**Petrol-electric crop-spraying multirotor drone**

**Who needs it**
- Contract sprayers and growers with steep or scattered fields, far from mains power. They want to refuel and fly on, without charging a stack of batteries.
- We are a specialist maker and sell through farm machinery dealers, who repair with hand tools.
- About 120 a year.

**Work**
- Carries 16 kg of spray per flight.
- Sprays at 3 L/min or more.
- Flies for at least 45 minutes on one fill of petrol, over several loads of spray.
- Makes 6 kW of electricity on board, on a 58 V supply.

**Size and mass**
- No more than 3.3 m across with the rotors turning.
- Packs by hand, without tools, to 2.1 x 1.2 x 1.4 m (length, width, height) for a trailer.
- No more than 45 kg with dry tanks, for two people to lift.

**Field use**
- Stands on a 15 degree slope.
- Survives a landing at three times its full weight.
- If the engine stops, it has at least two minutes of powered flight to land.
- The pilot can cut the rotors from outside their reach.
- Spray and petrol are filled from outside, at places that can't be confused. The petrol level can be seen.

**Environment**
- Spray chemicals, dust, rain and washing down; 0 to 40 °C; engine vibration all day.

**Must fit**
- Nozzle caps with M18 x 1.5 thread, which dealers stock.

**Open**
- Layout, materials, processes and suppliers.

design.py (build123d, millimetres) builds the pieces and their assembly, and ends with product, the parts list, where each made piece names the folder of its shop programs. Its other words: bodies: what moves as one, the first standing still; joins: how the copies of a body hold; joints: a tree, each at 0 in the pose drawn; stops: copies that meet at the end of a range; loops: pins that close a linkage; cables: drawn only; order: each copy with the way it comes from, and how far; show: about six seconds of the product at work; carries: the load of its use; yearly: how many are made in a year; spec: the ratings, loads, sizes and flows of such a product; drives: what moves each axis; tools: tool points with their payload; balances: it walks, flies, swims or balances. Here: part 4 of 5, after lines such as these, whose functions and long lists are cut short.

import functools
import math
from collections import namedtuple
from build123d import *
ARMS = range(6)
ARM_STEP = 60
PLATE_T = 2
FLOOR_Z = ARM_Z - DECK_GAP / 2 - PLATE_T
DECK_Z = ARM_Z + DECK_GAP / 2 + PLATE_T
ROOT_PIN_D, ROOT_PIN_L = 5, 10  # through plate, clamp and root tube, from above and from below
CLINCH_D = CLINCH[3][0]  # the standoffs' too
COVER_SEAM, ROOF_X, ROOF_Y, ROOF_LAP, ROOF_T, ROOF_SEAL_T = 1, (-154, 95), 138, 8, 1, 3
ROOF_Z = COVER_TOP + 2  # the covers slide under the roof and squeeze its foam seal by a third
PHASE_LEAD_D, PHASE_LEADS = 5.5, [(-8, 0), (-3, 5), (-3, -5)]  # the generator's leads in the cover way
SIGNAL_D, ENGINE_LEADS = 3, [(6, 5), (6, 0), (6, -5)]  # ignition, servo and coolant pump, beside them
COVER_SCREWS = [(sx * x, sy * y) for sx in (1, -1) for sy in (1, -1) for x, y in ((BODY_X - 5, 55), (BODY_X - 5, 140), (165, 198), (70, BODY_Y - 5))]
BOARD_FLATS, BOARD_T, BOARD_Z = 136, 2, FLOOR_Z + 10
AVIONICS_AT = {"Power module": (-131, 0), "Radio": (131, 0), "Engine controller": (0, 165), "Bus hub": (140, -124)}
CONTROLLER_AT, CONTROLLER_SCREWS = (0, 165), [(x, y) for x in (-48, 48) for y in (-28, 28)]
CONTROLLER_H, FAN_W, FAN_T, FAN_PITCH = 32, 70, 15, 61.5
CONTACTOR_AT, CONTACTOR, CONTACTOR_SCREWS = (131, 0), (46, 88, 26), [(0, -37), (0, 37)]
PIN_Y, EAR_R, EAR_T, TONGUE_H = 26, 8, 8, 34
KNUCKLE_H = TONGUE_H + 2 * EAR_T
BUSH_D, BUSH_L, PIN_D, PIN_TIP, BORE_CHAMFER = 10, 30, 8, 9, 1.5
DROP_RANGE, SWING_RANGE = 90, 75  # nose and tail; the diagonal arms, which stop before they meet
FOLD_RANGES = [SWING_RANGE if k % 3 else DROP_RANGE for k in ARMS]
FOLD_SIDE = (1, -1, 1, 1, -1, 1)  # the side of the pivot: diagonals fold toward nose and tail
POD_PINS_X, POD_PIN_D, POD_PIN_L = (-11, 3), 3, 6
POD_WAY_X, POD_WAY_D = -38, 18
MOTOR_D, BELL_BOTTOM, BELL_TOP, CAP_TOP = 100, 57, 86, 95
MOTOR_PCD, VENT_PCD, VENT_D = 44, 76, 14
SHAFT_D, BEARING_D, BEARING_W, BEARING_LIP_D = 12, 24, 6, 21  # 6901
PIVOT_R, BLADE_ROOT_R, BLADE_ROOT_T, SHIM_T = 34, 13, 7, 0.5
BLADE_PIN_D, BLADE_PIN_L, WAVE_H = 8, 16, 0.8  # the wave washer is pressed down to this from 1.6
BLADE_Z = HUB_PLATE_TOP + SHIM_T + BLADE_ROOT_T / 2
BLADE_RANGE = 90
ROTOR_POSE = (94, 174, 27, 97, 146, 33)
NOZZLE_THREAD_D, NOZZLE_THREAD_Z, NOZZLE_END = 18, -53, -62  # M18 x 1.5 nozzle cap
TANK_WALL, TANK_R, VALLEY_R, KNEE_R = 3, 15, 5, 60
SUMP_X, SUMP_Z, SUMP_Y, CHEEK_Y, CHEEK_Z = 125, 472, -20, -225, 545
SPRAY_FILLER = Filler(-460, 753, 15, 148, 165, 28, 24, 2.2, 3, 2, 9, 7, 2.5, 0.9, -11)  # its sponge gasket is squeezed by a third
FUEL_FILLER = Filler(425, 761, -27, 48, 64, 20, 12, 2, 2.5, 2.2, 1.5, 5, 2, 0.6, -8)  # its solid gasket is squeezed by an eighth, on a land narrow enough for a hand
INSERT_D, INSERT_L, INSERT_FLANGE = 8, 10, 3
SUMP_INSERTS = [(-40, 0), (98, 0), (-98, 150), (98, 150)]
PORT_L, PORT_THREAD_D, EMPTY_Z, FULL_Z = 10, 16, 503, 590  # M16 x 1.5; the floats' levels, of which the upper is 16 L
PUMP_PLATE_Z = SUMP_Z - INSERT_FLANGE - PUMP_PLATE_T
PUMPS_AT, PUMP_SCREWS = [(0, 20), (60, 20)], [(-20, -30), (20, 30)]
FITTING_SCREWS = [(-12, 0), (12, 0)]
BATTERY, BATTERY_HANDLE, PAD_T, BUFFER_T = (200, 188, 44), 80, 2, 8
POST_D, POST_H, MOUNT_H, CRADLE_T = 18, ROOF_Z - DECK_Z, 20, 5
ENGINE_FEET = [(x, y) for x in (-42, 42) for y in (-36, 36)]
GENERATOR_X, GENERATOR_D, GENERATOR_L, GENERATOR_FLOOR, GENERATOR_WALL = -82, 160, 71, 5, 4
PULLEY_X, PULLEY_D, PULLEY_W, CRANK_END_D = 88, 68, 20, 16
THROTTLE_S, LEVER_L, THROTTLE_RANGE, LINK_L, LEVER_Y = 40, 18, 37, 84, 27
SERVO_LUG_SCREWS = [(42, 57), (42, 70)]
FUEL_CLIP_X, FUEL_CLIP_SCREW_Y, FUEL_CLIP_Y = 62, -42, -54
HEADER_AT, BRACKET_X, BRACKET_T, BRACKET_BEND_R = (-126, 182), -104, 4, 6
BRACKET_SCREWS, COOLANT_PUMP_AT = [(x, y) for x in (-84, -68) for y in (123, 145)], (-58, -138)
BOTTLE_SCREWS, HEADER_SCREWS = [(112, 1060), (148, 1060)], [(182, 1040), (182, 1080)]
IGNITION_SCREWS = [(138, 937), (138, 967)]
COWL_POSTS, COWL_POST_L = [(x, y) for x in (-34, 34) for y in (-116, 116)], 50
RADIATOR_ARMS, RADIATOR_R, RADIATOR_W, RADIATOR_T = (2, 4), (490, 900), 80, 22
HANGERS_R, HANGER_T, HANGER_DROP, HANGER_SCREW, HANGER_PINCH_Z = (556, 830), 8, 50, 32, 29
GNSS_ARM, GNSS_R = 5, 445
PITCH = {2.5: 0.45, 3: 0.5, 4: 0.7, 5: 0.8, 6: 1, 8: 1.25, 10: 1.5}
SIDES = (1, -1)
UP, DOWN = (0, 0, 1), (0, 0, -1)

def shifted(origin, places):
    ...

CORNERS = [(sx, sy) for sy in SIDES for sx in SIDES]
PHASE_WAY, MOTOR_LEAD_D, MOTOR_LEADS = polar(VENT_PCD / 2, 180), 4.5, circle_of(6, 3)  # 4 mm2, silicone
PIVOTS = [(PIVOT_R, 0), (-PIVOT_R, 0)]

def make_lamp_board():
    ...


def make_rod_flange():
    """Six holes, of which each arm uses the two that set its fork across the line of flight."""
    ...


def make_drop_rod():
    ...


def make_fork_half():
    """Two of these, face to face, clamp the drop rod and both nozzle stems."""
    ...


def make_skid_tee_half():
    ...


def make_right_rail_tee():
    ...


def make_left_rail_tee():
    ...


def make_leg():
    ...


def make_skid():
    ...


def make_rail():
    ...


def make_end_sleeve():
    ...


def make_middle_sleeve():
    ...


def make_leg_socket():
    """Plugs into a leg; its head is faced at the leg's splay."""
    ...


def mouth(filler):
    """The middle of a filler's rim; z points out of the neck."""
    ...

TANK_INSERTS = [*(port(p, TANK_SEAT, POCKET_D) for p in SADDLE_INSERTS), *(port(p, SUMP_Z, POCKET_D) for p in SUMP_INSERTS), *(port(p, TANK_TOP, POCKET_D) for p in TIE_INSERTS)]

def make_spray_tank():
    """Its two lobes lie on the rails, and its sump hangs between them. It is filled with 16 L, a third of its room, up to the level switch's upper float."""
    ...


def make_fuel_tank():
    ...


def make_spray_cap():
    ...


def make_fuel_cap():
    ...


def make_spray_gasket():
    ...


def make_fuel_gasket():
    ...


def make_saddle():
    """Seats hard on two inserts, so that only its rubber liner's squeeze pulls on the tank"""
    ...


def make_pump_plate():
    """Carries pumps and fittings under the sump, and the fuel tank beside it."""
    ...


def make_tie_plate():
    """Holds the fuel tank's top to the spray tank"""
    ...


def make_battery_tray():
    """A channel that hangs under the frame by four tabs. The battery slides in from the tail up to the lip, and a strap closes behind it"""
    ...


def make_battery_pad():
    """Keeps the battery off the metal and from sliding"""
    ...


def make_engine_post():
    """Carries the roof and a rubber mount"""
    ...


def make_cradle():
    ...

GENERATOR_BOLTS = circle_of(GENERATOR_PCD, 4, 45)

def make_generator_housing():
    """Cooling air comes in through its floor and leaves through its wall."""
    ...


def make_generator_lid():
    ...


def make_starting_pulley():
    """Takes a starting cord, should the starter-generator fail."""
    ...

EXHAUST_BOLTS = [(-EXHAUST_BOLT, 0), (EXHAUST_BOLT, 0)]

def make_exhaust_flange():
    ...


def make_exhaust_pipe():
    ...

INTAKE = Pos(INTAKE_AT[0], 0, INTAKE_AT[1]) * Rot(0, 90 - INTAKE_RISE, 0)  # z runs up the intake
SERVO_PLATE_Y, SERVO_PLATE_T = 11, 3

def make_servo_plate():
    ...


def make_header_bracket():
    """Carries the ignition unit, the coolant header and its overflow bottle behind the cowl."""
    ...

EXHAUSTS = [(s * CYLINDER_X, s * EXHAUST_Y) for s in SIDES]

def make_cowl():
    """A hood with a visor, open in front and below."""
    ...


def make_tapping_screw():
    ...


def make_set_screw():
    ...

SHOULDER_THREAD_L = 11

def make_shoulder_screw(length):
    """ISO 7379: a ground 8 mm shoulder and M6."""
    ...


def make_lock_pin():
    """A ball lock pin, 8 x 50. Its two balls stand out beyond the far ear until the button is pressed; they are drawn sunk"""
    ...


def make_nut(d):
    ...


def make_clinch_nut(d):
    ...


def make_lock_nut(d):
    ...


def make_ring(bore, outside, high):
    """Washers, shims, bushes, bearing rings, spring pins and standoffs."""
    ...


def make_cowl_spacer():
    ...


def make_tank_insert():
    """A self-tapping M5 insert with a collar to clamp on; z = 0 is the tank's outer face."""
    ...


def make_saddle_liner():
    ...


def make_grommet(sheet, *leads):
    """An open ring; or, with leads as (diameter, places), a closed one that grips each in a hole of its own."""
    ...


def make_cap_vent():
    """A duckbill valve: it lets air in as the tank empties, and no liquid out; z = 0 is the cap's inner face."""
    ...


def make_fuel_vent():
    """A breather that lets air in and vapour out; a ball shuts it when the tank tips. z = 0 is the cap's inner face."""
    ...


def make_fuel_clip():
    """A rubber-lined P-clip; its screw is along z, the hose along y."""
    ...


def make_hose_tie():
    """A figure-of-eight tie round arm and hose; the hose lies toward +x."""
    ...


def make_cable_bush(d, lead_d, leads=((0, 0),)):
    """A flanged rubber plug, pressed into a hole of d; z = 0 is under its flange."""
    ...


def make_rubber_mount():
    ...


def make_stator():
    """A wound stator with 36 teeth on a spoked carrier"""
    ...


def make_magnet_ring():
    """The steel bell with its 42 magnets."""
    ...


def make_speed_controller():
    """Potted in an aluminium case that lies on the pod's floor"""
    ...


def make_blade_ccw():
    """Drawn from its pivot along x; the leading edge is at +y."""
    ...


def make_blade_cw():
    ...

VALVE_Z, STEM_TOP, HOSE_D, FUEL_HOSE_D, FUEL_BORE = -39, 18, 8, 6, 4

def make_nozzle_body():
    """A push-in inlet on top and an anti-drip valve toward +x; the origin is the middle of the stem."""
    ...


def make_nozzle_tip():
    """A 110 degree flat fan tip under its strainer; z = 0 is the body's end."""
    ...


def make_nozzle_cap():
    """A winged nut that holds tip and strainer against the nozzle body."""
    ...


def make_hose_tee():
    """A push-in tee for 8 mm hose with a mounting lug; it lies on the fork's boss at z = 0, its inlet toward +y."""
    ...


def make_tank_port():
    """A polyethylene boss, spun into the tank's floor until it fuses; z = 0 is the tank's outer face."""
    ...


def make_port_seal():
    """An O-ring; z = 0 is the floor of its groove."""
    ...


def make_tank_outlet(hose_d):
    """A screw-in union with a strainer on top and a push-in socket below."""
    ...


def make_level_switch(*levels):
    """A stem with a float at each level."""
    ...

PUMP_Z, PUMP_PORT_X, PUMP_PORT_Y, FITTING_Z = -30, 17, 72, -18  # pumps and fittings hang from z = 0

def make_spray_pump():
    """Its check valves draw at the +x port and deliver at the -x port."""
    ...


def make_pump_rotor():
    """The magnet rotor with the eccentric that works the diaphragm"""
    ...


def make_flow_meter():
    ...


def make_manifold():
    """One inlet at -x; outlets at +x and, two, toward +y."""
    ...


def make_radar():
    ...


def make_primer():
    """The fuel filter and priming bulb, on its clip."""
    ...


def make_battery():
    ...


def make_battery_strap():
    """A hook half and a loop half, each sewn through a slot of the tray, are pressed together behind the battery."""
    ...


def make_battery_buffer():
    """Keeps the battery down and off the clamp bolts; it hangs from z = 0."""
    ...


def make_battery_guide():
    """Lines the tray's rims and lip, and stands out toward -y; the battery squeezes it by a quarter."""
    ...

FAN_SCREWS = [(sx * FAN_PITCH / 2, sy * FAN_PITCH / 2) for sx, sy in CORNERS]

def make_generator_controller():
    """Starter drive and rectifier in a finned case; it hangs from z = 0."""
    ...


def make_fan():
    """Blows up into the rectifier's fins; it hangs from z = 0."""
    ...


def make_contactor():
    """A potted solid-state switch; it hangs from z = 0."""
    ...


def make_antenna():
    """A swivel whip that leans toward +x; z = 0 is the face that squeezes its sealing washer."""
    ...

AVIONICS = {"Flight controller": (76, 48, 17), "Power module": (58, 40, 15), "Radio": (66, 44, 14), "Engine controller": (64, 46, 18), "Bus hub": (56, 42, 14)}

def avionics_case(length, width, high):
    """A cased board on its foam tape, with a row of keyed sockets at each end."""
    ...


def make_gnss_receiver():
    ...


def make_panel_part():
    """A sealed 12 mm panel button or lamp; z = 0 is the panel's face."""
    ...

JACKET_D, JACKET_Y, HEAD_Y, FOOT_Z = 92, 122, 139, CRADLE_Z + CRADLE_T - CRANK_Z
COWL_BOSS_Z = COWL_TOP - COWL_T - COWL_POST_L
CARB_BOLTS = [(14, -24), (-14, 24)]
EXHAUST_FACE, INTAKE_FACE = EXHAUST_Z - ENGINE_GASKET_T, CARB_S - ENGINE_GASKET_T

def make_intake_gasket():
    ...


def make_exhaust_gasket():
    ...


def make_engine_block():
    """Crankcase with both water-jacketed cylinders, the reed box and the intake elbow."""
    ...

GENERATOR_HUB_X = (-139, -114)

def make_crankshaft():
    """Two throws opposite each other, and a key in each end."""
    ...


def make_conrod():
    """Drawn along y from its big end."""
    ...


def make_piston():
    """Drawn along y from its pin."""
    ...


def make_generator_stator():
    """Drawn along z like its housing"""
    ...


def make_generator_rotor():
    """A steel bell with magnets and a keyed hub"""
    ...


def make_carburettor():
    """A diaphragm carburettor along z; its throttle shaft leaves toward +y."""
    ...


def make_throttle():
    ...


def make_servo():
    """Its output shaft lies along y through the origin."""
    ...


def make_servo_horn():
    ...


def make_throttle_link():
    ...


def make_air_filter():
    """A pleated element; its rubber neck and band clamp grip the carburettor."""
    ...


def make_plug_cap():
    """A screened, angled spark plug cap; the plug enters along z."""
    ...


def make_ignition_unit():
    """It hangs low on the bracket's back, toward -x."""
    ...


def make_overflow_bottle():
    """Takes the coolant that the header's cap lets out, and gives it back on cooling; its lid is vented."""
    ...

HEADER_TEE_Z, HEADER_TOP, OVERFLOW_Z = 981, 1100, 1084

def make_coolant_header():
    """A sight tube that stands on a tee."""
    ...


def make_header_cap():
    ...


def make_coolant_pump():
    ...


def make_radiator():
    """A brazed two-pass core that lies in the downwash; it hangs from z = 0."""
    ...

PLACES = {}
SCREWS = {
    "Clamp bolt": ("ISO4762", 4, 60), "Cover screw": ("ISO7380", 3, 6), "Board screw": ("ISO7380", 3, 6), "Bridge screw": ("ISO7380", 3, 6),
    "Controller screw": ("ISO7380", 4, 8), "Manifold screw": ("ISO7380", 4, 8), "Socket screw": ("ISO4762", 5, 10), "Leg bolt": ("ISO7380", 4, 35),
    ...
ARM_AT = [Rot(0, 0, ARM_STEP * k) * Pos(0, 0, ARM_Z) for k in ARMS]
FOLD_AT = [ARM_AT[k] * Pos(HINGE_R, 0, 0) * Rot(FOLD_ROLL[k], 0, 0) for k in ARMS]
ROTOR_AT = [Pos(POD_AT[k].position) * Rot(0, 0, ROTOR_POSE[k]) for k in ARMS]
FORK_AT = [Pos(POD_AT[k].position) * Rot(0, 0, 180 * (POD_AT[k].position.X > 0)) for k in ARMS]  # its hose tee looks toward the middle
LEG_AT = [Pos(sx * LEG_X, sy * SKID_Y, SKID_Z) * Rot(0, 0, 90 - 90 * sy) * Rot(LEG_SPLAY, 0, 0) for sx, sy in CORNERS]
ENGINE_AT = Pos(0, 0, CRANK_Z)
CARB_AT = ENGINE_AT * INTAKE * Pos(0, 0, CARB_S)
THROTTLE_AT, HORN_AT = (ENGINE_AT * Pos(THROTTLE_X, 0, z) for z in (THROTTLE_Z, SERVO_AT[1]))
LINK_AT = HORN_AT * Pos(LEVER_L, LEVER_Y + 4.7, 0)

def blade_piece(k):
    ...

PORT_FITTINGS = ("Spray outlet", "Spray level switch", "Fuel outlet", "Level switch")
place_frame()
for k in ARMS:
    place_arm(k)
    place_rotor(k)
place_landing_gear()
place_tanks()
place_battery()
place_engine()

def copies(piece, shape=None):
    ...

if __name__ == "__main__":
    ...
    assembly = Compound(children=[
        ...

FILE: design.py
        *copies("Lamp board", make_lamp_board()),  # Lamp board
        *copies("Rod flange", make_rod_flange()),  # Rod flange
        *copies("Drop rod", make_drop_rod()),  # Drop rod
        *copies("Fork half", make_fork_half()),  # Fork half
        *copies("Leg", make_leg()),  # Leg
        *copies("Leg socket", make_leg_socket()),  # Leg socket
        *copies("Skid", make_skid()),  # Skid
        *copies("End sleeve", make_end_sleeve()),  # End sleeve
        *copies("Middle sleeve", make_middle_sleeve()),  # Middle sleeve
        *copies("Rail", make_rail()),  # Rail
        *copies("Skid tee half", make_skid_tee_half()),  # Skid tee half
        *copies("Right rail tee", make_right_rail_tee()),  # Right rail tee
        *copies("Left rail tee", make_left_rail_tee()),  # Left rail tee
        *copies("Saddle", make_saddle()),  # Saddle
        *copies("Spray tank", make_spray_tank()),  # Spray tank
        *copies("Fuel tank", make_fuel_tank()),  # Fuel tank
        *copies("Spray cap", make_spray_cap()),  # Spray cap
        *copies("Fuel cap", make_fuel_cap()),  # Fuel cap
        *copies("Spray gasket", make_spray_gasket()),  # Spray gasket
        *copies("Fuel gasket", make_fuel_gasket()),  # Fuel gasket
        *copies("Pump plate", make_pump_plate()),  # Pump plate
        *copies("Tie plate", make_tie_plate()),  # Tie plate
        *copies("Battery tray", make_battery_tray()),  # Battery tray
        *copies("Battery pad", make_battery_pad()),  # Battery pad
        *copies("Engine post", make_engine_post()),  # Engine post
        *copies("Cradle", make_cradle()),  # Cradle
        *copies("Generator housing", make_generator_housing()),  # Generator housing
        *copies("Generator lid", make_generator_lid()),  # Generator lid
        *copies("Starting pulley", make_starting_pulley()),  # Starting pulley
        *copies("Exhaust flange", make_exhaust_flange()),  # Exhaust flange
        *copies("Exhaust pipe", make_exhaust_pipe()),  # Exhaust pipe
        *copies("Servo plate", make_servo_plate()),  # Servo plate
        *copies("Header bracket", make_header_bracket()),  # Header bracket
        *copies("Cowl", make_cowl()),  # Cowl
        *copies("Stator", make_stator()),  # Stator
        *copies("Magnet ring", make_magnet_ring()),  # Magnet ring
        *copies("Speed controller", make_speed_controller()),  # Speed controller
        *copies("Nozzle body", make_nozzle_body()),  # Nozzle body
        *copies("Nozzle tip", make_nozzle_tip()),  # Nozzle tip
        *copies("Nozzle cap", make_nozzle_cap()),  # Nozzle cap
        *copies("Hose tee", make_hose_tee()),  # Hose tee
        *copies("Tank insert", make_tank_insert()),  # Tank insert
        *copies("Tank port", make_tank_port()),  # Tank port
        *copies("Port seal", make_port_seal()),  # Port seal
        *copies("Saddle liner", make_saddle_liner()),  # Saddle liner

        *copies("Spray level switch", make_level_switch(EMPTY_Z, FULL_Z)),  # Spray level switch
        *copies("Level switch", make_level_switch(EMPTY_Z)),  # Level switch
        *copies("Spray pump", make_spray_pump()),  # Spray pump
        *copies("Pump rotor", make_pump_rotor()),  # Pump rotor
        *copies("Flow meter", make_flow_meter()),  # Flow meter
        *copies("Manifold", make_manifold()),  # Manifold
        *copies("Radar", make_radar()),  # Radar
        *copies("Primer", make_primer()),  # Primer
        *copies("Battery", make_battery()),  # Battery
        *copies("Battery strap", make_battery_strap()),  # Battery strap
        *copies("Battery buffer", make_battery_buffer()),  # Battery buffer
        *copies("Battery guide", make_battery_guide()),  # Battery guide
        *copies("Generator controller", make_generator_controller()),  # Generator controller
        *copies("Fan", make_fan()),  # Fan
        *copies("Contactor", make_contactor()),  # Contactor
        *copies("Antenna", make_antenna()),  # Antenna
        *copies("Antenna seal", make_ring(6, 11, 1)),  # Antenna seal
        *copies("Antenna nut", make_nut(6)),  # Antenna nut
        *copies("Engine block", make_engine_block()),  # Engine block
        *copies("Crankshaft", make_crankshaft()),  # Crankshaft
        *copies("Conrod", make_conrod()),  # Conrod
        *copies("Piston", make_piston()),  # Piston
        *copies("Generator stator", make_generator_stator()),  # Generator stator
        *copies("Generator rotor", make_generator_rotor()),  # Generator rotor
        *copies("Carburettor", make_carburettor()),  # Carburettor
        *copies("Throttle", make_throttle()),  # Throttle
        *copies("Servo", make_servo()),  # Servo
        *copies("Servo horn", make_servo_horn()),  # Servo horn
        *copies("Throttle link", make_throttle_link()),  # Throttle link
        *copies("Air filter", make_air_filter()),  # Air filter
        *copies("Plug cap", make_plug_cap()),  # Plug cap
        *copies("Ignition unit", make_ignition_unit()),  # Ignition unit
        *copies("Overflow bottle", make_overflow_bottle()),  # Overflow bottle
        *copies("Coolant header", make_coolant_header()),  # Coolant header
        *copies("Header cap", make_header_cap()),  # Header cap
        *copies("Coolant pump", make_coolant_pump()),  # Coolant pump
        *copies("Radiator", make_radiator()),  # Radiator
        *copies("Rubber mount", make_rubber_mount()),  # Rubber mount
        *copies("Cowl spacer", make_cowl_spacer()),  # Cowl spacer
        *copies("Pivot screw", make_shoulder_screw(KNUCKLE_H)),  # Pivot screw
        *copies("Blade bolt", make_shoulder_screw(BLADE_PIN_L)),  # Blade bolt
        *copies("Lock pin", make_lock_pin()),  # Lock pin
        *copies("Leg nut", make_nut(4)),  # Leg nut
        *copies("Clinch nut", make_clinch_nut(3)),  # Clinch nut
        *copies("Cap vent", make_cap_vent()),  # Cap vent
        *copies("Fuel vent", make_fuel_vent()),  # Fuel vent
        *copies("Fuel clip", make_fuel_clip()),  # Fuel clip
        *copies("Hose tie", make_hose_tie()),  # Hose tie
        *copies("Exhaust gasket", make_exhaust_gasket()),  # Exhaust gasket
        *copies("Intake gasket", make_intake_gasket()),  # Intake gasket
        *copies("Anticlockwise blade", make_blade_ccw()),  # Anticlockwise blade
        *copies("Clockwise blade", make_blade_cw()),  # Clockwise blade
        *copies("Bearing outer ring", make_ring(16.3, BEARING_D, BEARING_W)),  # Bearing outer ring
        *copies("Bearing inner ring", make_ring(SHAFT_D, 15.8, BEARING_W)),  # Bearing inner ring
        *copies("Main bearing outer ring", make_ring(27.5, 42, 12)),  # Main bearing outer ring
        *copies("Main bearing inner ring", make_ring(20, 27, 12)),  # Main bearing inner ring
        *copies("Flight controller", avionics_case(*AVIONICS["Flight controller"])),  # Flight controller
        *copies("Power module", avionics_case(*AVIONICS["Power module"])),  # Power module
        *copies("Radio", avionics_case(*AVIONICS["Radio"])),  # Radio
        *copies("Engine controller", avionics_case(*AVIONICS["Engine controller"])),  # Engine controller
        *copies("Bus hub", avionics_case(*AVIONICS["Bus hub"])),  # Bus hub
        *copies("Satellite receiver", make_gnss_receiver()),  # Satellite receiver
        *copies("Stop button", make_panel_part()),  # Stop button
        *copies("Status lamp", make_panel_part()),  # Status lamp
        *copies("Spray outlet", make_tank_outlet(HOSE_D)),  # Spray outlet
        *copies("Fuel outlet", make_tank_outlet(FUEL_HOSE_D)),  # Fuel outlet
        *copies("Arm bush", make_cable_bush(POD_WAY_D, POD_WAY_D - 2)),  # Arm bush
        *copies("Phase bush", make_cable_bush(VENT_D, MOTOR_LEAD_D, MOTOR_LEADS)),  # Phase bush
        *copies("Grommet", make_grommet(PLATE_T)),  # Grommet
        *copies("Roof grommet", make_grommet(ROOF_T, (PHASE_LEAD_D, PHASE_LEADS), (SIGNAL_D, ENGINE_LEADS))),  # Roof grommet
        *copies("Pivot washer", make_ring(6.4, 12, 1.6)),  # Pivot washer
        *copies("Pivot nut", make_lock_nut(6)),  # Pivot nut
        *copies("Fold bush", make_ring(PIN_D, BUSH_D + 0.04, BUSH_L)),  # Fold bush
        *copies("Blade shim", make_ring(BLADE_PIN_D + 0.1, 22, SHIM_T)),  # Blade shim
        *copies("Wave washer", make_ring(8.4, 16, WAVE_H)),  # Wave washer
        *copies("Blade washer", make_ring(6.4, 12, 1.6)),  # Blade washer
        *copies("Blade nut", make_lock_nut(6)),  # Blade nut
        *copies("Shaft washer", make_ring(5.3, 15, 1.2)),  # Shaft washer
        *copies("Crank washer", make_ring(8.4, 24, 2)),  # Crank washer
        *copies("Rod pin", make_ring(1.8, 3, 24)),  # Rod pin
        *copies("Root pin", make_ring(3, ROOT_PIN_D, ROOT_PIN_L)),  # Root pin
        *copies("Pod pin", make_ring(1.8, POD_PIN_D, POD_PIN_L)),  # Pod pin
        *copies("Board standoff", make_ring(3, CLINCH_D, BOARD_Z - FLOOR_Z)),  # Board standoff
        *copies("Clamp nut", make_lock_nut(4)),  # Clamp nut
        *copies("Gear nut", make_lock_nut(4)),  # Gear nut
        *copies("Tray nut", make_clinch_nut(4)),  # Tray nut
        *copies("Fork nut", make_lock_nut(3)),  # Fork nut
        *copies("Fork screw", make_tapping_screw()),  # Fork screw
        *copies("Lens screw", make_set_screw()),  # Lens screw
        *copies("Clamp bolt"),  # Clamp bolt
        *copies("Cover screw"),  # Cover screw
        *copies("Board screw"),  # Board screw
        *copies("Bridge screw"),  # Bridge screw
        *copies("Controller screw"),  # Controller screw
        *copies("Manifold screw"),  # Manifold screw
        *copies("Socket screw"),  # Socket screw
        *copies("Leg bolt"),  # Leg bolt
        *copies("Tee bolt"),  # Tee bolt
        *copies("Rail bolt"),  # Rail bolt
        *copies("Saddle screw"),  # Saddle screw
        *copies("Pump plate screw"),  # Pump plate screw
        *copies("Tank top screw"),  # Tank top screw
        *copies("Fitting screw"),  # Fitting screw
        *copies("Root sleeve screw"),  # Root sleeve screw
        *copies("Arm sleeve screw"),  # Arm sleeve screw
        *copies("Pinch screw"),  # Pinch screw
        *copies("Pod screw"),  # Pod screw
        *copies("ESC screw"),  # ESC screw
        *copies("Motor screw"),  # Motor screw
        *copies("Shaft screw"),  # Shaft screw
        *copies("Hub screw"),  # Hub screw
        *copies("Flange screw"),  # Flange screw
        *copies("Fork bolt"),  # Fork bolt
        *copies("Hanger screw"),  # Hanger screw
        *copies("Hanger foot screw"),  # Hanger foot screw
        *copies("Post screw"),  # Post screw
        *copies("Mount screw"),  # Mount screw
        *copies("Engine bolt"),  # Engine bolt
        *copies("Stator bolt"),  # Stator bolt
        *copies("Crank screw"),  # Crank screw
        *copies("Lid screw"),  # Lid screw
        *copies("Exhaust screw"),  # Exhaust screw
        *copies("Carburettor screw"),  # Carburettor screw
        *copies("Servo plate screw"),  # Servo plate screw
        *copies("Servo screw"),  # Servo screw
        *copies("Link screw"),  # Link screw
        *copies("Cradle screw"),  # Cradle screw
        *copies("Bracket screw"),  # Bracket screw
        *copies("Cowl screw"),  # Cowl screw
        *copies("Tray screw"),  # Tray screw
        *copies("Contactor screw"),  # Contactor screw
        *copies("Fan screw"),  # Fan screw
        *copies("Clip screw"),  # Clip screw
    ])

# ---------------------------------------------------------------- the product

AL6061, AL7075, AL5052, NYLON = "aluminium 6061-T6", "aluminium 7075-T6", "aluminium 5052-H32", "PA6-GF30"
BLACK, SILVER, BLACK_PLASTIC, DARK_STEEL = "#1b1c1f anodised", "#d4d6d9 anodised", "#18191b plastic", "blackened steel"
MADE = [
    (AL7075, BLACK, ["Bottom plate", "Top plate", "Root knuckle", "Arm knuckle", "Blade hub", "Hub strap", "Root tube", "Arm tube", "Leg"]),
    (AL7075, SILVER, ["Rotor cap"]),
    (AL5052, BLACK, ["End wall", "Side wall", "Roof", "Avionics bridge", "Battery tray", "Header bracket", "Servo plate"]),
    (AL6061, BLACK, ["Root clamp", "Hanger", "Rod flange", "Drop rod", "Skid", "Rail", "Saddle", "Engine post", "Cradle", "Generator housing"]),
    (AL6061, SILVER, ["Pod housing", "Motor base", "Leg socket"]),
    (AL6061, "aluminium", ["Bearing sleeve", "Inner sleeve"]),
    (AL6061, "#c9b47c anodised", ["Starting pulley"]),
    (AL5052, SILVER, ["Pod floor", "Generator lid", "Pump plate", "Tie plate"]),
    ("aluminium 6063-T6", SILVER, ["Pod clamp"]),
    ("stainless steel 303", "stainless steel", ["Rotor shaft"]),
    ("stainless steel 304", "stainless steel", ["Exhaust flange", "Exhaust pipe"]),
    (NYLON, BLACK_PLASTIC, ["Fork half", "Skid tee half", "Right rail tee", "Left rail tee"]),
    ("ABS", "#23272d plastic", ["Front cover", "Rear cover"]),
    ("PC", "clear", ["Lens"]),
    ("HDPE", "#e23b24 plastic", ["Spray cap"]),
    ("HDPE", "#f08a1c plastic", ["Fuel cap"]),
    ("HDPE", "#f0efec plastic", ["Spray tank", "Fuel tank"]),
    ("PC", "#e23b28 plastic", ["Cowl"]),
    ("foam", "#232427 rubber", ["End sleeve", "Middle sleeve"]),
    ("foam", "black rubber", ["Spray gasket", "Roof seal"]),  # closed-cell sponge: EPDM against spray, NBR under the engine
    ("rubber EPDM", "black rubber", ["Battery pad"]),
    ("rubber NBR", "black rubber", ["Fuel gasket"]),
    ("FR4", "green plastic", ["Distribution board"]),
    ("FR4", "white plastic", ["Lamp board"])]
pieces = {name: {"folder": name.lower().replace(" ", "_"), "material": material, "finish": finish} for material, finish, names in MADE for name in names}


def thread(d, start, end, male=False, pitch=None):
    return {"male": male, "d": d, "pitch": pitch or PITCH[d], "from": list(start), "to": list(end)}


def taps(d, depth, places, z=0, way=-1):
    return [thread(d, (*p, z), (*p, z + way * depth)) for p in places]


def bought(name, what, finish, material, grams, threads=(), **more):
    pieces[name] = {"bought": what, "finish": finish, "material": material, "grams": grams, **({"threads": list(threads)} if threads else {}), **more}


# Screws without a lock nut are set with thread locker, but for those in plastic and those of the covers.
for name, (standard, d, length) in SCREWS.items():
    pieces[name] = {"bought": f"{standard} M{d}x{length}", "finish": "stainless steel"}
for name, what in {"Clamp nut": "ISO10511 M4", "Gear nut": "ISO10511 M4", "Fork nut": "ISO10511 M3", "Fork screw": "TAPPING 2.9x16", "Lens screw": "ISO4026 M3x3", "Board standoff": "STANDOFF M3x10",
                   "Leg nut": "ISO4032 M4", "Clinch nut": "CLINCH M3", "Pivot nut": "ISO7040 M6", "Pivot washer": "ISO7089 M6",
                   "Blade nut": "ISO7040 M6", "Blade washer": "ISO7089 M6", "Tray nut": "CLINCH M4", "Antenna nut": "ISO4032 M6"}.items():
    pieces[name] = {"bought": what, "finish": "stainless steel"}
for name in ("Tee bolt", "Rail bolt", "Leg bolt", "Gear nut", "Leg nut", "Hub screw", "Fork screw", "Lens screw"):
    pieces[name]["finish"] = DARK_STEEL
for ring in ("inner", "outer"):
    pieces[f"Bearing {ring} ring"] = {"bought": "BEARING 6901"}  # 2RS: a rubber seal on each side

MOTOR_KIT = "frameless outrunner motor 90 x 18, 36N42P, 100 rpm/V, 58 V, 1200 W rated and 3000 W peak at the shaft"
ENGINE = "two-stroke boxer engine, water-cooled, 125 cm3, 7.3 kW at 7000 rpm, with spark plugs and Hall pickup"
GENERATOR = "frameless three-phase motor, as starter and generator, 58 V 6000 W"
PUMP = "diaphragm pump with brushless motor and driver, 58 V 60 W, 2 L/min, 4.8 bar"
CARBURETTOR = "diaphragm carburettor 28 mm with fuel pump"
SERVO = "servo 12 V 5 W, 0.9 N m, standard case"
HEADER = "coolant header with sight tube and 1.1 bar recovery cap"
bought("Stator", MOTOR_KIT, "copper", "electrical steel", 450)
bought("Magnet ring", MOTOR_KIT, "#141416 paint", "steel", 210)
bought("Speed controller", "sensorless FOC speed controller 58 V 80 A, 120 A peak, potted, with 12 V lamp output", "#20304a plastic", "aluminium", 85)
bought("Anticlockwise blade", "folding propeller blade 36 x 11 inch with steel root bush, anticlockwise", "#3a3d44 plastic", "carbon-filled PA6", 95)
bought("Clockwise blade", "folding propeller blade 36 x 11 inch with steel root bush, clockwise", "#3a3d44 plastic", "carbon-filled PA6", 95)
bought("Blade shim", "PTFE-faced steel thrust washer 8 x 22 x 0.5", "dark grey plastic", "stainless steel", 1.1)
bought("Wave washer", "wave spring washer DIN 137 B8, 8.4 x 16, free height 1.6", "stainless steel", "stainless spring steel 301", 0.6, flexible=True)  # drawn as the room that it springs in
bought("Shaft washer", "large washer ISO 7093, 5.3 x 15", "stainless steel", "stainless steel", 1.5)
bought("Crank washer", "large washer ISO 7093, 8.4 x 24", "stainless steel", "stainless steel", 6)
bought("Rod pin", "spring pin ISO 8752, 3 x 24", DARK_STEEL, "stainless steel", 0.8)
bought("Root pin", "spring pin ISO 8752, 5 x 10", DARK_STEEL, "stainless steel", 0.9)
bought("Pod pin", "spring pin ISO 8752, 3 x 6", DARK_STEEL, "stainless steel", 0.2)
bought("Fold bush", "solid bronze bush 8 x 10 x 30", "bronze", "phosphor bronze", 6)
for name, length, material, grams in (("Pivot screw", KNUCKLE_H, "stainless steel", 27), ("Blade bolt", BLADE_PIN_L, "alloy steel 12.9, zinc flake coated", 13)):
    bought(name, f"shoulder screw ISO 7379, 8 x {length}, M6", DARK_STEEL, material, grams, [thread(6, (0, 0, -length), (0, 0, -length - SHOULDER_THREAD_L), True)])
bought("Lock pin", "ball lock pin 8 x 50, hardened stainless, with button head", DARK_STEEL, "stainless steel", 32)
bought("Cap vent", "duckbill valve for a 6 mm hole", "black rubber", "rubber FKM", 0.5)
bought("Fuel vent", "two-way fuel tank breather for a 6 mm hole, opens at 0.02 bar, with roll-over ball", "black rubber", "rubber FKM", 3)
bought("Fuel clip", "rubber-lined P-clip for 6 mm hose", "stainless steel", "stainless steel", 4)
bought("Saddle liner", "rubber clamp liner 12 x 1.5", "black rubber", "rubber EPDM", 0.7)
bought("Hose tie", "figure-of-eight cable tie, 40 and 8 mm", BLACK_PLASTIC, "PA6", 1, flexible=True)
bought("Exhaust gasket", "exhaust gasket 1.2 mm, graphite on steel", "dark grey paint", "graphite", 3)  # both gaskets are drawn as their screws squeeze them, to 1 mm
bought("Intake gasket", "carburettor gasket 1.2 mm, aramid fibre", "dark grey paint", "fibre", 2)
bought("Nozzle body", "anti-drip nozzle body, push-in 8 mm", BLACK_PLASTIC, "PP", 16, [thread(NOZZLE_THREAD_D, (0, 0, NOZZLE_THREAD_Z), (0, 0, NOZZLE_END), True, 1.5)])
bought("Nozzle tip", "flat fan tip 110-0075 with 80-mesh strainer and seal", "#1f9d63 plastic", "acetal", 2)
bought("Nozzle cap", "nozzle cap M18 x 1.5, winged", "#1f9d63 plastic", "PP", 4, [thread(NOZZLE_THREAD_D, (0, 0, 0), (0, 0, NOZZLE_END - NOZZLE_THREAD_Z), pitch=1.5)])
bought("Hose tee", "push-in tee 8 mm with lug", BLACK_PLASTIC, "acetal", 8)
bought("Tank insert", "self-tapping threaded insert M5 with collar, 8 x 10", "stainless steel", "stainless steel 316", 4.5,
       [thread(INSERT_D, (0, 0, 0), (0, 0, INSERT_L), True, -1.25), *taps(5, INSERT_L + INSERT_FLANGE, [(0, 0)], -INSERT_FLANGE, 1)])
bought("Tank port", "spin-weld tank boss M16 x 1.5", "#f0efec plastic", "HDPE", 5, [thread(PORT_THREAD_D, (0, 0, -PORT_L), (0, 0, TANK_WALL), pitch=1.5)])
bought("Port seal", "O-ring 17 x 2", "black rubber", "rubber FKM", 0.3)
PLUG_THREAD = [thread(PORT_THREAD_D, (0, 0, 0), (0, 0, PORT_L), True, 1.5)]
bought("Spray outlet", "tank outlet M16 x 1.5, push-in 8 mm, with strainer", BLACK_PLASTIC, "acetal", 9, PLUG_THREAD)
bought("Fuel outlet", "tank outlet M16 x 1.5, push-in 6 mm, with strainer", BLACK_PLASTIC, "acetal", 9, PLUG_THREAD)
bought("Spray level switch", "two-float level switch 5 V, M16 x 1.5", "white plastic", "PP", 20, PLUG_THREAD)
bought("Level switch", "float level switch 5 V, M16 x 1.5", "white plastic", "acetal", 10, PLUG_THREAD)
# The tapped holes of the plastic units are brass inserts.
bought("Spray pump", PUMP, BLACK_PLASTIC, "PP", 290, taps(4, 7, PUMP_SCREWS))
bought("Pump rotor", PUMP, "steel", "steel", 90)
bought("Flow meter", "turbine flow meter 5 V, 0.5 to 8 L/min", BLACK_PLASTIC, "acetal", 35, taps(4, 7, FITTING_SCREWS))
bought("Manifold", "push-in manifold 8 mm, three outlets", BLACK_PLASTIC, "acetal", 25, taps(4, 7, FITTING_SCREWS))
bought("Radar", "terrain radar 24 GHz, 12 V 2 W", BLACK_PLASTIC, "PC", 70, taps(4, 7, FITTING_SCREWS))
bought("Primer", "fuel filter with priming bulb and clip", "#2450c8 plastic", "PA6", 22, taps(4, 7, FITTING_SCREWS))
bought("Battery", "lithium polymer battery 14S 52 V 10 Ah, 25 C and 35 C peak, with protection board, thermistor, 250 A slow fuse, anti-spark isolator plug and handle", "#2b2d31 plastic", "lithium polymer", 3600)
bought("Battery strap", "two-part hook-and-loop strap 20 mm", "black fabric", "fabric", 8, flexible=True)
bought("Battery buffer", "self-adhesive foam strip 20 x 8", "black rubber", "foam", 4)
bought("Battery guide", "self-adhesive foam strip 8 x 2", "black rubber", "foam", 0.5)
bought("Generator controller", "starter drive and synchronous rectifier 58 V 120 A, finned, with 150 A fuse, 5 A auxiliary fuse and fan output", "aluminium", "aluminium", 480,
       taps(4, 9, CONTROLLER_SCREWS) + taps(4, 9, FAN_SCREWS, -CONTROLLER_H, 1))
bought("Fan", "fan 12 V 3 W, 70 x 70 x 15, IP68", BLACK_PLASTIC, "PBT-GF30", 45)
bought("Contactor", "solid-state contactor 75 V 200 A, 400 A peak, with precharge and enable input, potted", BLACK, "aluminium", 200, taps(4, 9, CONTACTOR_SCREWS))
bought("Antenna", "swivel whip antenna 2.4 GHz with M6 bulkhead foot", BLACK_PLASTIC, "PC", 12, [thread(6, (0, 0, 0), (0, 0, -10), True)])
bought("Antenna seal", "sealing washer 6 x 11 x 1", "black rubber", "rubber EPDM", 0.1)
bought("Flight controller", "flight controller 5 V 3 W with inertial unit and barometer, on foam tape", "#30343a paint", "aluminium", 90)
bought("Power module", "power module 58 V to 12 V 5 A and 5 V 3 A, on foam tape", BLACK, "aluminium", 45)
bought("Radio", "control and telemetry radio 12 V 4 W with kill relay, on foam tape", BLACK, "aluminium", 70)
bought("Engine controller", "engine governor 12 V 1 W, on foam tape", BLACK, "aluminium", 60)
bought("Bus hub", "CAN bus hub 12 V 1 W, on foam tape", BLACK, "aluminium", 40)
bought("Satellite receiver", "satellite receiver with compass, 5 V 1 W", BLACK_PLASTIC, "PC", 45, taps(4, 7, [(0, -HANGER_SCREW), (0, HANGER_SCREW)], 0, 1))
bought("Stop button", "latching push switch 12 mm, 24 V 2 A, snap-in", "white plastic", "PA6", 6)
bought("Status lamp", "panel LED lamp 12 mm, 5 V 0.3 W, snap-in", "#35e06a plastic", "PC", 5)
bought("Grommet", "grommet for a 30 mm hole", "black rubber", "rubber EPDM", 2)
bought("Roof grommet", "six-way sealing grommet for a 30 mm hole in 1 mm sheet", "black rubber", "rubber NBR", 3)
bought("Arm bush", "cable bush for an 18 mm hole", "black rubber", "rubber EPDM", 1)
bought("Phase bush", "three-way sealing bush for a 14 mm hole", "black rubber", "silicone", 1.2)
bought("Rubber mount", "rubber mount 30 x 20, M6 stud and socket", "black rubber", "rubber NR", 32, [thread(6, (0, 0, 0), (0, 0, -10), True), *taps(6, 8, [(0, 0)], MOUNT_H)])
bought("Cowl spacer", "hexagon spacer M4 x 50", "aluminium", "aluminium", 6, [thread(4, (0, 0, 0), (0, 0, -6), True), *taps(4, 10, [(0, 0)], COWL_POST_L)])
bought("Engine block", ENGINE, "aluminium", "aluminium", 2900, [
    *taps(6, 14, ENGINE_FEET, FOOT_Z, 1), *taps(4, 8, COWL_POSTS, COWL_BOSS_Z), *taps(5, 12, [p for at in EXHAUSTS for p in shifted(at, EXHAUST_BOLTS)], EXHAUST_FACE),
    *(thread(6, (GENERATOR_X, y, z), (GENERATOR_X + 14, y, z)) for y, z in GENERATOR_BOLTS), *(thread(4, (x, SERVO_PLATE_Y, z), (x, 2, z)) for x, z in SERVO_LUG_SCREWS),
    thread(4, (FUEL_CLIP_X, FUEL_CLIP_SCREW_Y, 0), (FUEL_CLIP_X - 9, FUEL_CLIP_SCREW_Y, 0)),
    *(thread(5, *((INTAKE * Pos(*p, s)).position for s in (INTAKE_FACE, INTAKE_FACE - 8))) for p in CARB_BOLTS)])
bought("Crankshaft", ENGINE, "steel", "steel", 850, [thread(8, (x, 0, 0), (x - s * 18, 0, 0)) for s, x in ((-1, GENERATOR_HUB_X[0] + 0.5), (1, PULLEY_X + PULLEY_W - 0.5))])
bought("Conrod", ENGINE, "steel", "steel", 65)
bought("Piston", ENGINE, "aluminium", "aluminium", 90)
bought("Main bearing outer ring", ENGINE, "steel", "steel", 47)
bought("Main bearing inner ring", ENGINE, "steel", "steel", 22)
bought("Generator stator", GENERATOR, "copper", "electrical steel", 1250)
bought("Generator rotor", GENERATOR, "steel", "steel", 850)
LEVER_THREAD = [thread(3, (LEVER_L, LEVER_Y + 6.4, 0), (LEVER_L, LEVER_Y, 0))]
bought("Carburettor", CARBURETTOR, "aluminium", "aluminium", 190)
bought("Throttle", CARBURETTOR, "brass", "brass", 15, LEVER_THREAD)
bought("Servo", SERVO, BLACK_PLASTIC, "PA6", 58)
bought("Servo horn", SERVO, "aluminium", "aluminium", 4, LEVER_THREAD)
bought("Throttle link", "control link M3 with two rod ends", BLACK_PLASTIC, "steel", 6)
bought("Air filter", "cone air filter, 40 mm neck, with band clamp", "#3b3138 plastic", "rubber NBR", 60)
bought("Plug cap", "screened spark plug cap, push-on", "#77797a paint", "silicone", 30)
IGNITION_THREADS, BOTTLE_THREADS, HEADER_THREADS = ([thread(4, (BRACKET_X, y, z), (BRACKET_X - 8, y, z)) for y, z in places] for places in (IGNITION_SCREWS, BOTTLE_SCREWS, HEADER_SCREWS))
bought("Ignition unit", "twin capacitor ignition 12 V 4 W", BLACK_PLASTIC, "PA6", 150, IGNITION_THREADS)
bought("Overflow bottle", "coolant overflow bottle 0.15 L with dip tube", BLACK_PLASTIC, "PP", 35, BOTTLE_THREADS)
bought("Coolant header", HEADER, "#e3b4c0 plastic", "PA6", 40, [thread(24, (*HEADER_AT, HEADER_TOP), (*HEADER_AT, HEADER_TOP - 12), True, 2), *HEADER_THREADS])
bought("Header cap", HEADER, "#2c2e31 paint", "stainless steel", 30, [thread(24, (0, 0, -12), (0, 0, 0), pitch=2)])
bought("Coolant pump", "brushless coolant pump 12 V 24 W, 8 L/min at 0.5 bar, with temperature sensor", BLACK_PLASTIC, "PPS", 95)
bought("Radiator", "brazed aluminium radiator 410 x 80 x 22", BLACK, "aluminium", 330, taps(4, 8, [(r, s * HANGER_SCREW) for r in HANGERS_R for s in SIDES]))


def names(piece, arm=None):
    return [c.name for c in PLACES[piece] if arm is None or c.arm == arm]


def one(piece, arm=None):
    return names(piece, arm)[0]


def point(frame, *p):
    return [round(v, 3) for v in (frame * Pos(*p)).position] if p else [round(v, 3) for v in frame.position]


def direction(frame, way=UP):
    return [round(v, 6) for v in (frame * Pos(*way)).position - frame.position]


bodies = {"frame": []}
for copy in (c for have in PLACES.values() for c in have):
    bodies.setdefault(copy.body, []).append(copy.name)


# What is not held by threads


def each(firsts, seconds, how):
    """Joins each of the first copies to its share of the second."""
    few, many = sorted((firsts, seconds), key=len)
    return [[name, few[i * len(few) // len(many)], how] for i, name in enumerate(many)]


HANGER_ARMS = (*RADIATOR_ARMS, GNSS_ARM)
joins = [
    *each(names("Root clamp"), names("Root tube"), "clamp"), *each(names("Root tube"), names("Root knuckle"), "glue"), *each(names("Arm tube"), names("Arm knuckle"), "glue"),
    *each(names("Fold bush"), names("Arm knuckle"), "press"), *each(names("Pod clamp"), names("Arm tube"), "clamp"), *each(names("Lamp board"), names("Lens"), "glue"),
    *each(names("Stator"), names("Motor base"), "glue"), *each(names("Bearing outer ring"), names("Motor base"), "press"), *each(names("Bearing inner ring"), names("Rotor shaft"), "press"),
    *each(names("Rotor shaft"), names("Rotor cap"), "press"), *each(names("Magnet ring"), names("Rotor cap"), "glue"), *each(names("Rod pin"), names("Rod flange"), "press"),
    *each(names("Root pin"), 2 * names("Root clamp"), "press"), *each(names("Root pin"), ["Top plate-1", "Bottom plate-1"], "press"),
    *each(names("Pod pin"), names("Pod clamp"), "press"), *each(names("Saddle liner"), names("Saddle"), "glue"),
    *each(names("Fork half"), names("Drop rod"), "clamp"), *each(names("Nozzle body"), names("Fork half"), "clamp"),
    *(j for k in HANGER_ARMS for j in each(names("Hanger", k), names("Arm tube", k), "clamp")), *each(names("Hose tie"), names("Arm tube"), "tie"),
    *each(names("Board standoff") + names("Tray nut"), ["Bottom plate-1"], "press"), *each(names("Grommet")[:4], ["Bottom plate-1"], "snap"), ["Grommet-5", "Top plate-1", "snap"], ["Roof grommet-1", "Roof-1", "snap"],
    *each(names("Clinch nut"), ["Top plate-1"], "press"), ["Cap vent-1", "Spray cap-1", "snap"], ["Fuel vent-1", "Fuel cap-1", "snap"], ["Roof seal-1", "Roof-1", "glue"],
    ["Flight controller-1", "Avionics bridge-1", "glue"], *([one(name), "Top plate-1", "glue"] for name in AVIONICS_AT),  # damping foam tape
    *each([*names("Stop button"), "Status lamp-1"], ["Front cover-1"], "snap"), *each(names("Arm bush"), names("Pod clamp"), "press"), *each(names("Phase bush"), names("Pod housing"), "press"),
    *each(names("End sleeve"), names("Skid"), "glue"), *each(names("Middle sleeve"), names("Skid"), "glue"),
    *each(names("Tank port"), ["Spray tank-1", "Fuel tank-1"], "weld"),  # spin-welded
    *each(["Battery pad-1", *names("Battery guide")], ["Battery tray-1"], "glue"), *each(names("Battery buffer"), ["Bottom plate-1"], "glue"), ["Battery strap-1", "Battery tray-1", "tie"],
    ["Spray gasket-1", "Spray cap-1", "press"], ["Fuel gasket-1", "Fuel cap-1", "press"],
    *each(names("Exhaust pipe"), names("Exhaust flange"), "weld"),  # TIG, a fillet all round
    ["Air filter-1", "Carburettor-1", "clamp"], *each(names("Plug cap"), ["Engine block-1"], "press")]

# Axes

LOCK_OUT = KNUCKLE_H + PIN_TIP + 1
X_AXIS, Y_AXIS = [1, 0, 0], [0, 1, 0]


def stowed(k):
    """Rotor turned and blades folded back along arm k, and its lock pin out."""
    n = k + 1
    return {f"rotor {n}": (ARM_STEP * k + 90 - ROTOR_POSE[k] + 180) % 360 - 180, f"blade {n}a": BLADE_RANGE, f"blade {n}b": -BLADE_RANGE, f"lock {n}": LOCK_OUT}


def hinge(name, on, at, axis, moves=None, **more):
    return {"name": name, "type": "hinge", "on": on, "moves": moves or name, "at": at, "axis": axis, **more}


joints, stops, drives = [], [], []
for k in ARMS:
    n, side, fold = k + 1, FOLD_SIDE[k], FOLD_AT[k]
    ahead = (0, 0, 3, 3, 3, 0)[k]  # the arm that drops first, to make room
    first = {**stowed(ahead), f"fold {ahead + 1}": DROP_RANGE} if ahead != k else {}
    joints += [
        {"name": f"lock {n}", "type": "slide", "on": "frame", "moves": f"lock {n}", "at": point(fold, 0, -side * PIN_Y, 0), "axis": direction(fold), "range": [0, LOCK_OUT], "comes_out": True},  # its balls keep it in
        hinge(f"fold {n}", "frame", point(fold, 0, side * PIN_Y, 0), direction(fold, (0, 0, side)), f"arm {n}", range=[0, FOLD_RANGES[k]], after={**first, **stowed(k)},
              holds_by=[one("Lock pin", k), names("Fold bush", k)[1]]),
        hinge(f"rotor {n}", f"arm {n}", point(ROTOR_AT[k], 0, 0, BELL_TOP), list(UP))]
    stops += [{"joint": f"fold {n}", "at": end, "between": [one("Arm knuckle", k), one("Root knuckle", k)]} for end in (0, FOLD_RANGES[k])]
    stops.append({"joint": f"lock {n}", "at": 0, "between": [one("Lock pin", k), one("Root knuckle", k)]})
    drives.append({"joint": f"rotor {n}", "by": [one("Stator", k), one("Magnet ring", k)], "rated": 4, "peak": 8, "speed": 25200})
    for letter, pivot, blade, shim in zip("ab", PIVOTS, names(blade_piece(k), k), names("Blade shim", k)[2:]):
        joints.append(hinge(f"blade {n}{letter}", f"rotor {n}", point(ROTOR_AT[k], *pivot, BLADE_Z), list(UP), range=[-BLADE_RANGE, BLADE_RANGE], holds_by=[shim, blade]))
        stops += [{"joint": f"blade {n}{letter}", "at": s * BLADE_RANGE, "between": [blade, one("Blade hub", k)]} for s in SIDES]

for name, filler in (("Spray", SPRAY_FILLER), ("Fuel", FUEL_FILLER)):
    cap = f"{name.lower()} cap"
    joints.append({"name": cap, "type": "screw", "on": "frame", "moves": cap, "at": point(mouth(filler)), "axis": direction(mouth(filler)), "pitch": filler.lead,
                   "range": [0, 360 * filler.cap_h / filler.lead], "comes_out": True, "holds_by": [f"{name} gasket-1", f"{name} tank-1"]})

joints += [hinge("crank", "frame", point(ENGINE_AT), X_AXIS),
           hinge("throttle servo", "frame", point(HORN_AT, 0, LEVER_Y, 0), Y_AXIS, "horn", range=[-THROTTLE_RANGE, THROTTLE_RANGE]),
           hinge("link", "horn", point(LINK_AT), Y_AXIS), hinge("throttle", "frame", point(THROTTLE_AT), Y_AXIS)]
loops = [{"between": ["link", "throttle"], "at": point(LINK_AT, 0, 0, LINK_L), "axis": Y_AXIS}]
drives += [{"joint": "crank", "by": ["Generator stator-1", "Generator rotor-1"], "rated": 9, "peak": 14, "speed": 45000},  # as the starter; once it fires, the pistons drive and this machine generates
           {"joint": "throttle servo", "by": ["Servo-1", "Servo horn-1"], "rated": 0.5, "peak": 0.9, "speed": 400}]
for n, rod, piston, pump in zip((1, 2), PLACES["Conrod"], PLACES["Piston"], PLACES["Pump rotor"]):
    joints += [hinge(rod.body, "crank", point(rod.at), X_AXIS),
               {"name": piston.body, "type": "slide", "on": "frame", "moves": piston.body, "at": point(piston.at), "axis": direction(piston.at, Y_AXIS)},
               hinge(f"pump {n}", "frame", point(pump.at), Y_AXIS, pump.body)]
    loops.append({"between": [rod.body, piston.body], "at": point(piston.at), "axis": X_AXIS})
    drives.append({"joint": f"pump {n}", "by": [f"Spray pump-{n}", pump.name], "rated": 0.15, "peak": 0.3, "speed": 21000})

# Order of assembly


def put(piece, way=UP, travel=70, arm=None, only=slice(None)):
    """Steps for the copies of a piece. Each comes along way, in its own coordinates; those that come alike share a step."""
    steps = {}
    for copy in [c for c in PLACES[piece] if arm is None or c.arm == arm][only]:
        steps.setdefault(tuple(v + 0.0 for v in direction(copy.at, way)), []).append(copy.name)
    return [{"put": group_, "from": list(side_), "travel": travel} for side_, group_ in steps.items()]


def together(copies_, way=UP, travel=100):
    return [{"put": copies_, "from": list(way), "travel": travel}]


def group(name, steps, way, travel):
    return [{"group": name, "steps": steps}, *together([f"@{name}"], way, travel)]


FIRST, SECOND, BACKWARD = slice(0, 1), slice(1, 2), (-1, 0, 0)


def motor_steps(k):
    def p(piece, *how, **more):
        return put(piece, *how, arm=k, **more)

    lower, upper = zip(names("Bearing outer ring", k), names("Bearing inner ring", k))
    bell = [*p("Rotor cap"), *p("Rotor shaft"), *p("Magnet ring", DOWN)]
    return [*p("Motor base"), *together(list(upper), DOWN, 45), *p("Bearing sleeve", DOWN), *p("Inner sleeve", DOWN), *together(list(lower), DOWN, 20), *p("Stator"), *group(f"bell {k + 1}", bell, UP, 60),
            *p("Shaft washer"), *p("Shaft screw"), *p("Pod housing", DOWN), *p("Motor screw"), *p("Phase bush")]


def arm_steps(k):
    def p(piece, *how, **more):
        return put(piece, *how, arm=k, **more)

    outward = direction(ARM_AT[k], X_AXIS)
    fork = [*p("Fork half", only=FIRST), *p("Drop rod", BACKWARD), *together(names("Nozzle body", k), direction(FORK_AT[k], BACKWARD)), *p("Fork half", only=SECOND), *p("Fork screw"),
            *p("Hose tee"), *p("Fork bolt"), *p("Fork nut"), *p("Nozzle tip", DOWN), *p("Nozzle cap", DOWN)]
    return [*p("Arm knuckle"), *p("Fold bush"), *p("Arm tube"), *p("Arm sleeve screw"), *p("Hanger", UP, 620), *p("Hanger screw"),
            *p("Pod clamp", X_AXIS, 110), *p("Pod pin"), *p("Pinch screw"), *group(f"lamp {k + 1}", [*p("Lens"), *p("Lamp board", DOWN)], outward, 30), *p("Lens screw"),
            *p("Pod floor"), *p("Arm bush"), *p("Speed controller"), *p("ESC screw"), *group(f"motor {k + 1}", motor_steps(k), UP, 50), *p("Pod screw"),
            *p("Rod flange", DOWN), *p("Flange screw"), *group(f"fork {k + 1}", fork, DOWN, 50), *p("Rod pin"), *p("Radiator", DOWN), *p("Satellite receiver"), *p("Hanger foot screw"),
            {"put": names("Hose tie", k), "in_place": "tied"}]


def gear_steps():
    """Tees, legs and skids, around the rails. What goes in beside the sump is lifted from below."""
    steps = []
    for i, (sx, sy) in enumerate(CORNERS):
        inner, outer = (f"{hand} rail tee-{i + 1}" for hand in ("Left", "Right")[::sx * sy])
        steps += [{"put": [inner], "path": [[-sx * 11, 0, 0], [0, 0, -120]]}, *together([f"Leg-{i + 1}"], (sx, 0, 0), 170), *together([outer], (sx, 0, 0), 170)]
    steps += [*put("Leg socket"), *put("Skid tee half", only=slice(0, None, 2))]
    for i in range(len(SIDES)):
        skid = [*put("Skid", only=slice(i, i + 1)), *put("Middle sleeve", UP, 560, only=slice(i, i + 1)), *put("End sleeve", UP, 230, only=slice(2 * i, 2 * i + 2))]
        steps += group(f"skid {i + 1}", skid, direction(LEG_AT[2 * i], (0, -1, 0)), 60)
    steps += [*put("Skid tee half", only=slice(1, None, 2)), *put("Tee bolt"), *put("Rail bolt"), *put("Leg bolt")]
    for nut in PLACES["Gear nut"] + PLACES["Leg nut"]:
        way = direction(nut.at)
        steps.append({"put": [nut.name], "path": [[12.5 * v for v in way], [0, math.copysign(150, nut.at.position.Y), 0]]} if abs(way[0]) > 0.5 else together([nut.name], way, 30)[0])
    return steps


def propeller_steps(k):
    """Each propeller is bolted up and balanced before it goes on its motor."""
    def p(piece, *how, **more):
        return put(piece, *how, arm=k, **more)

    return [*p("Blade hub"), *p("Blade shim", only=slice(2)), *p(blade_piece(k)), *p("Blade shim", only=slice(2, 4)), *p("Wave washer"), *p("Hub strap"), *p("Blade bolt"), *p("Blade washer"), *p("Blade nut")]


def tank_steps(name, filler, vent, inserts, ports):
    made_up, screwed_on = group(f"{name.lower()} cap", [*put(f"{name} cap"), *put(f"{name} gasket", DOWN), *put(vent)], direction(mouth(filler)), filler.cap_h)
    return [*put(f"{name} tank"), *put("Tank insert", DOWN, only=inserts), *put("Tank port", DOWN, only=ports), *put("Port seal", DOWN, only=ports),
            *together([one(piece) for piece in PORT_FITTINGS[ports]], DOWN, 160), made_up, screwed_on | {"lead": filler.lead, "at": point(mouth(filler))}]


spray_steps = tank_steps("Spray", SPRAY_FILLER, "Cap vent", slice(len(TANK_INSERTS)), slice(2))
fuel_steps = tank_steps("Fuel", FUEL_FILLER, "Fuel vent", slice(len(TANK_INSERTS), None), slice(2, 4))
saddle_steps = [step for i in range(len(names("Saddle"))) for step in group(f"saddle {i + 1}", [*put("Saddle", only=slice(i, i + 1)), *put("Saddle liner", Y_AXIS, only=slice(i, i + 1))], DOWN, 100)]
pump_steps = [*put("Pump plate"), *(step for n in (1, 2) for step in together([f"Spray pump-{n}", f"Pump rotor-{n}"], DOWN)), *put("Flow meter", DOWN), *put("Radar", DOWN), *put("Primer", DOWN), *put("Fitting screw")]
root_steps = [step for k in ARMS for step in group(f"root {k + 1}", [
    *put("Root knuckle", arm=k), *put("Root tube", DOWN, arm=k), *put("Root sleeve screw", arm=k)], direction(ARM_AT[k], X_AXIS), 220)]
tray_steps = [*put("Battery tray"), *put("Battery pad"), *put("Battery guide", (0, -1, 0), 60)]
deck_steps = [*put("Top plate"), *put("Clinch nut"), *put("Grommet", DOWN, only=slice(4, 5)), *put("Engine post"), *put("Post screw")]
frame_steps = [*put("Bottom plate"), *put("Board standoff", DOWN), *put("Tray nut"), *put("Grommet", DOWN, only=slice(4)), *put("Generator controller", DOWN), *put("Controller screw"), *put("Manifold", DOWN), *put("Manifold screw"),
               *put("Fan", DOWN), *put("Fan screw"), *put("Contactor", DOWN), *put("Contactor screw"), *put("Root clamp", Y_AXIS), *put("End wall"), *together(names("Side wall")), *root_steps, *group("deck", deck_steps, UP, 60),
               *put("Clamp bolt", UP, 90), *put("Root pin"), *put("Clamp nut"), *put("Distribution board"), *put("Board screw"),
               *put("Battery buffer", DOWN), *group("tray", tray_steps, DOWN, 70), *put("Tray screw")]
avionics_steps = [*put("Avionics bridge"), *put("Bridge screw"), *put("Flight controller"), *together([one(name) for name in AVIONICS_AT])]

cover_steps = [{"group": "front cover", "steps": [*put("Front cover"), *put("Stop button"), *put("Status lamp"), *put("Antenna seal"), *put("Antenna"), *put("Antenna nut")]},
               *({"put": [half], "path": [[x + math.copysign(2, x), 0, 0], [0, 0, 16], [math.copysign(200, x), 0, 0]]} for half, x in zip(("Rear cover-1", "@front cover"), ROOF_X)),
               *({"put": [name], "path": [[0, 0, 10], [*(0.6 * v for v in at), 0]]} for name, at in zip(names("Cover screw"), COVER_SCREWS))]
ENGINE_PARTS = [name for piece in ("Engine block", "Crankshaft", "Main bearing outer ring", "Main bearing inner ring", "Conrod", "Piston") for name in names(piece)]
cradle_steps = [*put("Cradle"), *put("Coolant pump"), *put("Cradle screw", only=slice(len(BRACKET_SCREWS), None))]
bracket_steps = [*put("Header bracket"), *put("Ignition unit", BACKWARD), *put("Overflow bottle", BACKWARD), *together(["Coolant header-1", "Header cap-1"], BACKWARD), *put("Bracket screw")]
engine_steps = [*together(ENGINE_PARTS), *group("cradle", cradle_steps, DOWN, 60), *put("Engine bolt"), *put("Generator housing"), *put("Generator stator"), *put("Stator bolt", UP, 100), *put("Generator rotor"), *put("Starting pulley"),
                *put("Crank washer"), *put("Crank screw"), *put("Generator lid"), *put("Lid screw", UP, 10), *put("Servo plate", DOWN, 30), *put("Servo plate screw", UP, 14), *together(["Servo-1", "Servo horn-1"], Y_AXIS),
                *put("Servo screw", UP, 14), *put("Exhaust gasket"), *(step for i in (0, 1) for step in group(f"exhaust {i + 1}", [*put("Exhaust flange", only=slice(i, i + 1)), *put("Exhaust pipe", only=slice(i, i + 1))], UP, 40)),
                *put("Exhaust screw"), *group("bracket", bracket_steps, Y_AXIS, 100), *put("Cradle screw", UP, 200, only=slice(len(BRACKET_SCREWS))), *put("Cowl spacer"), *put("Fuel clip"), *put("Clip screw")]
order = [*spray_steps, *together(names("Rail"), DOWN), *saddle_steps, *put("Saddle screw"), *gear_steps(), *group("pumps", pump_steps, DOWN, 100), *put("Pump plate screw", only=slice(len(SUMP_INSERTS))),
         *group("fuel", fuel_steps, UP, 330), *put("Pump plate screw", only=slice(len(SUMP_INSERTS), None)), *put("Tie plate"), *put("Tank top screw"),
         *group("centre frame", frame_steps, UP, 100), *put("Socket screw", UP, 90),
         *(step for k in ARMS for step in group(f"arm {k + 1}", arm_steps(k), direction(ARM_AT[k], X_AXIS), 50)), *put("Pivot screw"), *put("Pivot washer", UP, 20), *put("Pivot nut", UP, 20), *put("Lock pin"),
         *avionics_steps,  # only now that the arms are plugged in and the main lugs are tight, through the open deck
         *group("roof", [*put("Roof"), *put("Roof seal", DOWN), *put("Roof grommet", DOWN)], UP, 70),
         *put("Rubber mount"), *group("engine set", engine_steps, UP, 60), *put("Mount screw", UP, 20), *put("Intake gasket"),
         *together(["Carburettor-1", "Throttle-1"], direction(CARB_AT)), *put("Carburettor screw", UP, 110), {"put": ["Throttle link-1"], "path": [[0, 5, 0], [0, 0, 120]]}, *put("Link screw", UP, 9),
         *put("Cowl", UP, 260), *put("Cowl screw"), *put("Plug cap"), *put("Air filter"),
         *(step for k in ARMS for step in group(f"propeller {k + 1}", propeller_steps(k), UP, 50)), *put("Hub screw"),
         *cover_steps, {"put": ["Battery-1"], "path": [[-BATTERY[0] - 8, 0, 0], [0, 0, -6], [-400, 0, 0]]}, {"put": names("Battery strap"), "in_place": "tied"}]  # covers and battery go in last, as in service

# ---------------------------------------------------------------- cables and hoses

RED, BLACK_LEAD, GREY_LEAD = "#b3221a plastic", "black rubber", "#3c3e42 rubber"
RED_HOSE, BLUE_HOSE, SPRAY_HOSE = "#e2452c plastic", "#2f66d8 plastic", "clear"
BOARD_TOP, SOCKET_Z, UNDER_ENGINE = BOARD_Z + BOARD_T, DECK_Z + 7.5, ROOF_Z + 11
FITTING_LEVEL, PUMP_LEVEL = PUMP_PLATE_Z + FITTING_Z, PUMP_PLATE_Z + PUMP_Z
RISER_X = SUMP_X + 7  # between sump and legs


def run(body, corners, frame=Location(), reach=45):
    """A way through corners on one body, each rounded as widely as its two straights and reach allow."""
    corners = [(frame * Pos(*c)).position for c in corners]
    ways = [(b - a).normalized() for a, b in zip(corners, corners[1:])]
    needs = [0, *(math.tan(math.radians(a.get_angle(b)) / 2) for a, b in zip(ways, ways[1:])), 0]
    radii = [(b - a).length / (m + n or 1) for a, b, m, n in zip(corners, corners[1:], needs, needs[1:])]
    marks = [(corners[0], ways[0])]
    for i, (corner, a, b) in enumerate(zip(corners[1:], ways, ways[1:])):
        cut = min(needs[i + 1] * min(radii[i:i + 2]), reach)
        marks += [(corner - a * cut, a), (corner + (b - a) * cut / (2 + (a + b).length), (a + b).normalized()), (corner + b * cut, b)]
    marks.append((corners[-1], ways[-1]))
    marks = [mark for mark, following in zip(marks, marks[1:] + [None]) if not following or (following[0] - mark[0]).length > 0.5]
    return [[body, [round(v, 2) for v in at], [round(v, 3) for v in way]] for at, way in marks]


def cable(d, finish, *runs):
    """Between two runs the cable hangs free, across a joint."""
    return {"d": d, "finish": finish, "through": [mark for one_run in runs for mark in one_run]}


def lead(d, finish, *corners, reach=45):
    return cable(d, finish, run("frame", corners, reach=reach))


def socket(unit, end, slot=0, out=14):
    """A socket of an avionics unit, and a corner in front of it."""
    x, y = AVIONICS_AT.get(unit, (0, 0))
    z = SOCKET_Z + (0 if unit in AVIONICS_AT else PLATE_T)
    return [(x + 10 * slot, y + end * (AVIONICS[unit][0] / 2 + out_), z) for out_ in (-4, out)]


def link(start, end, *between):
    return lead(3, GREY_LEAD, *start, *between, *end[::-1])
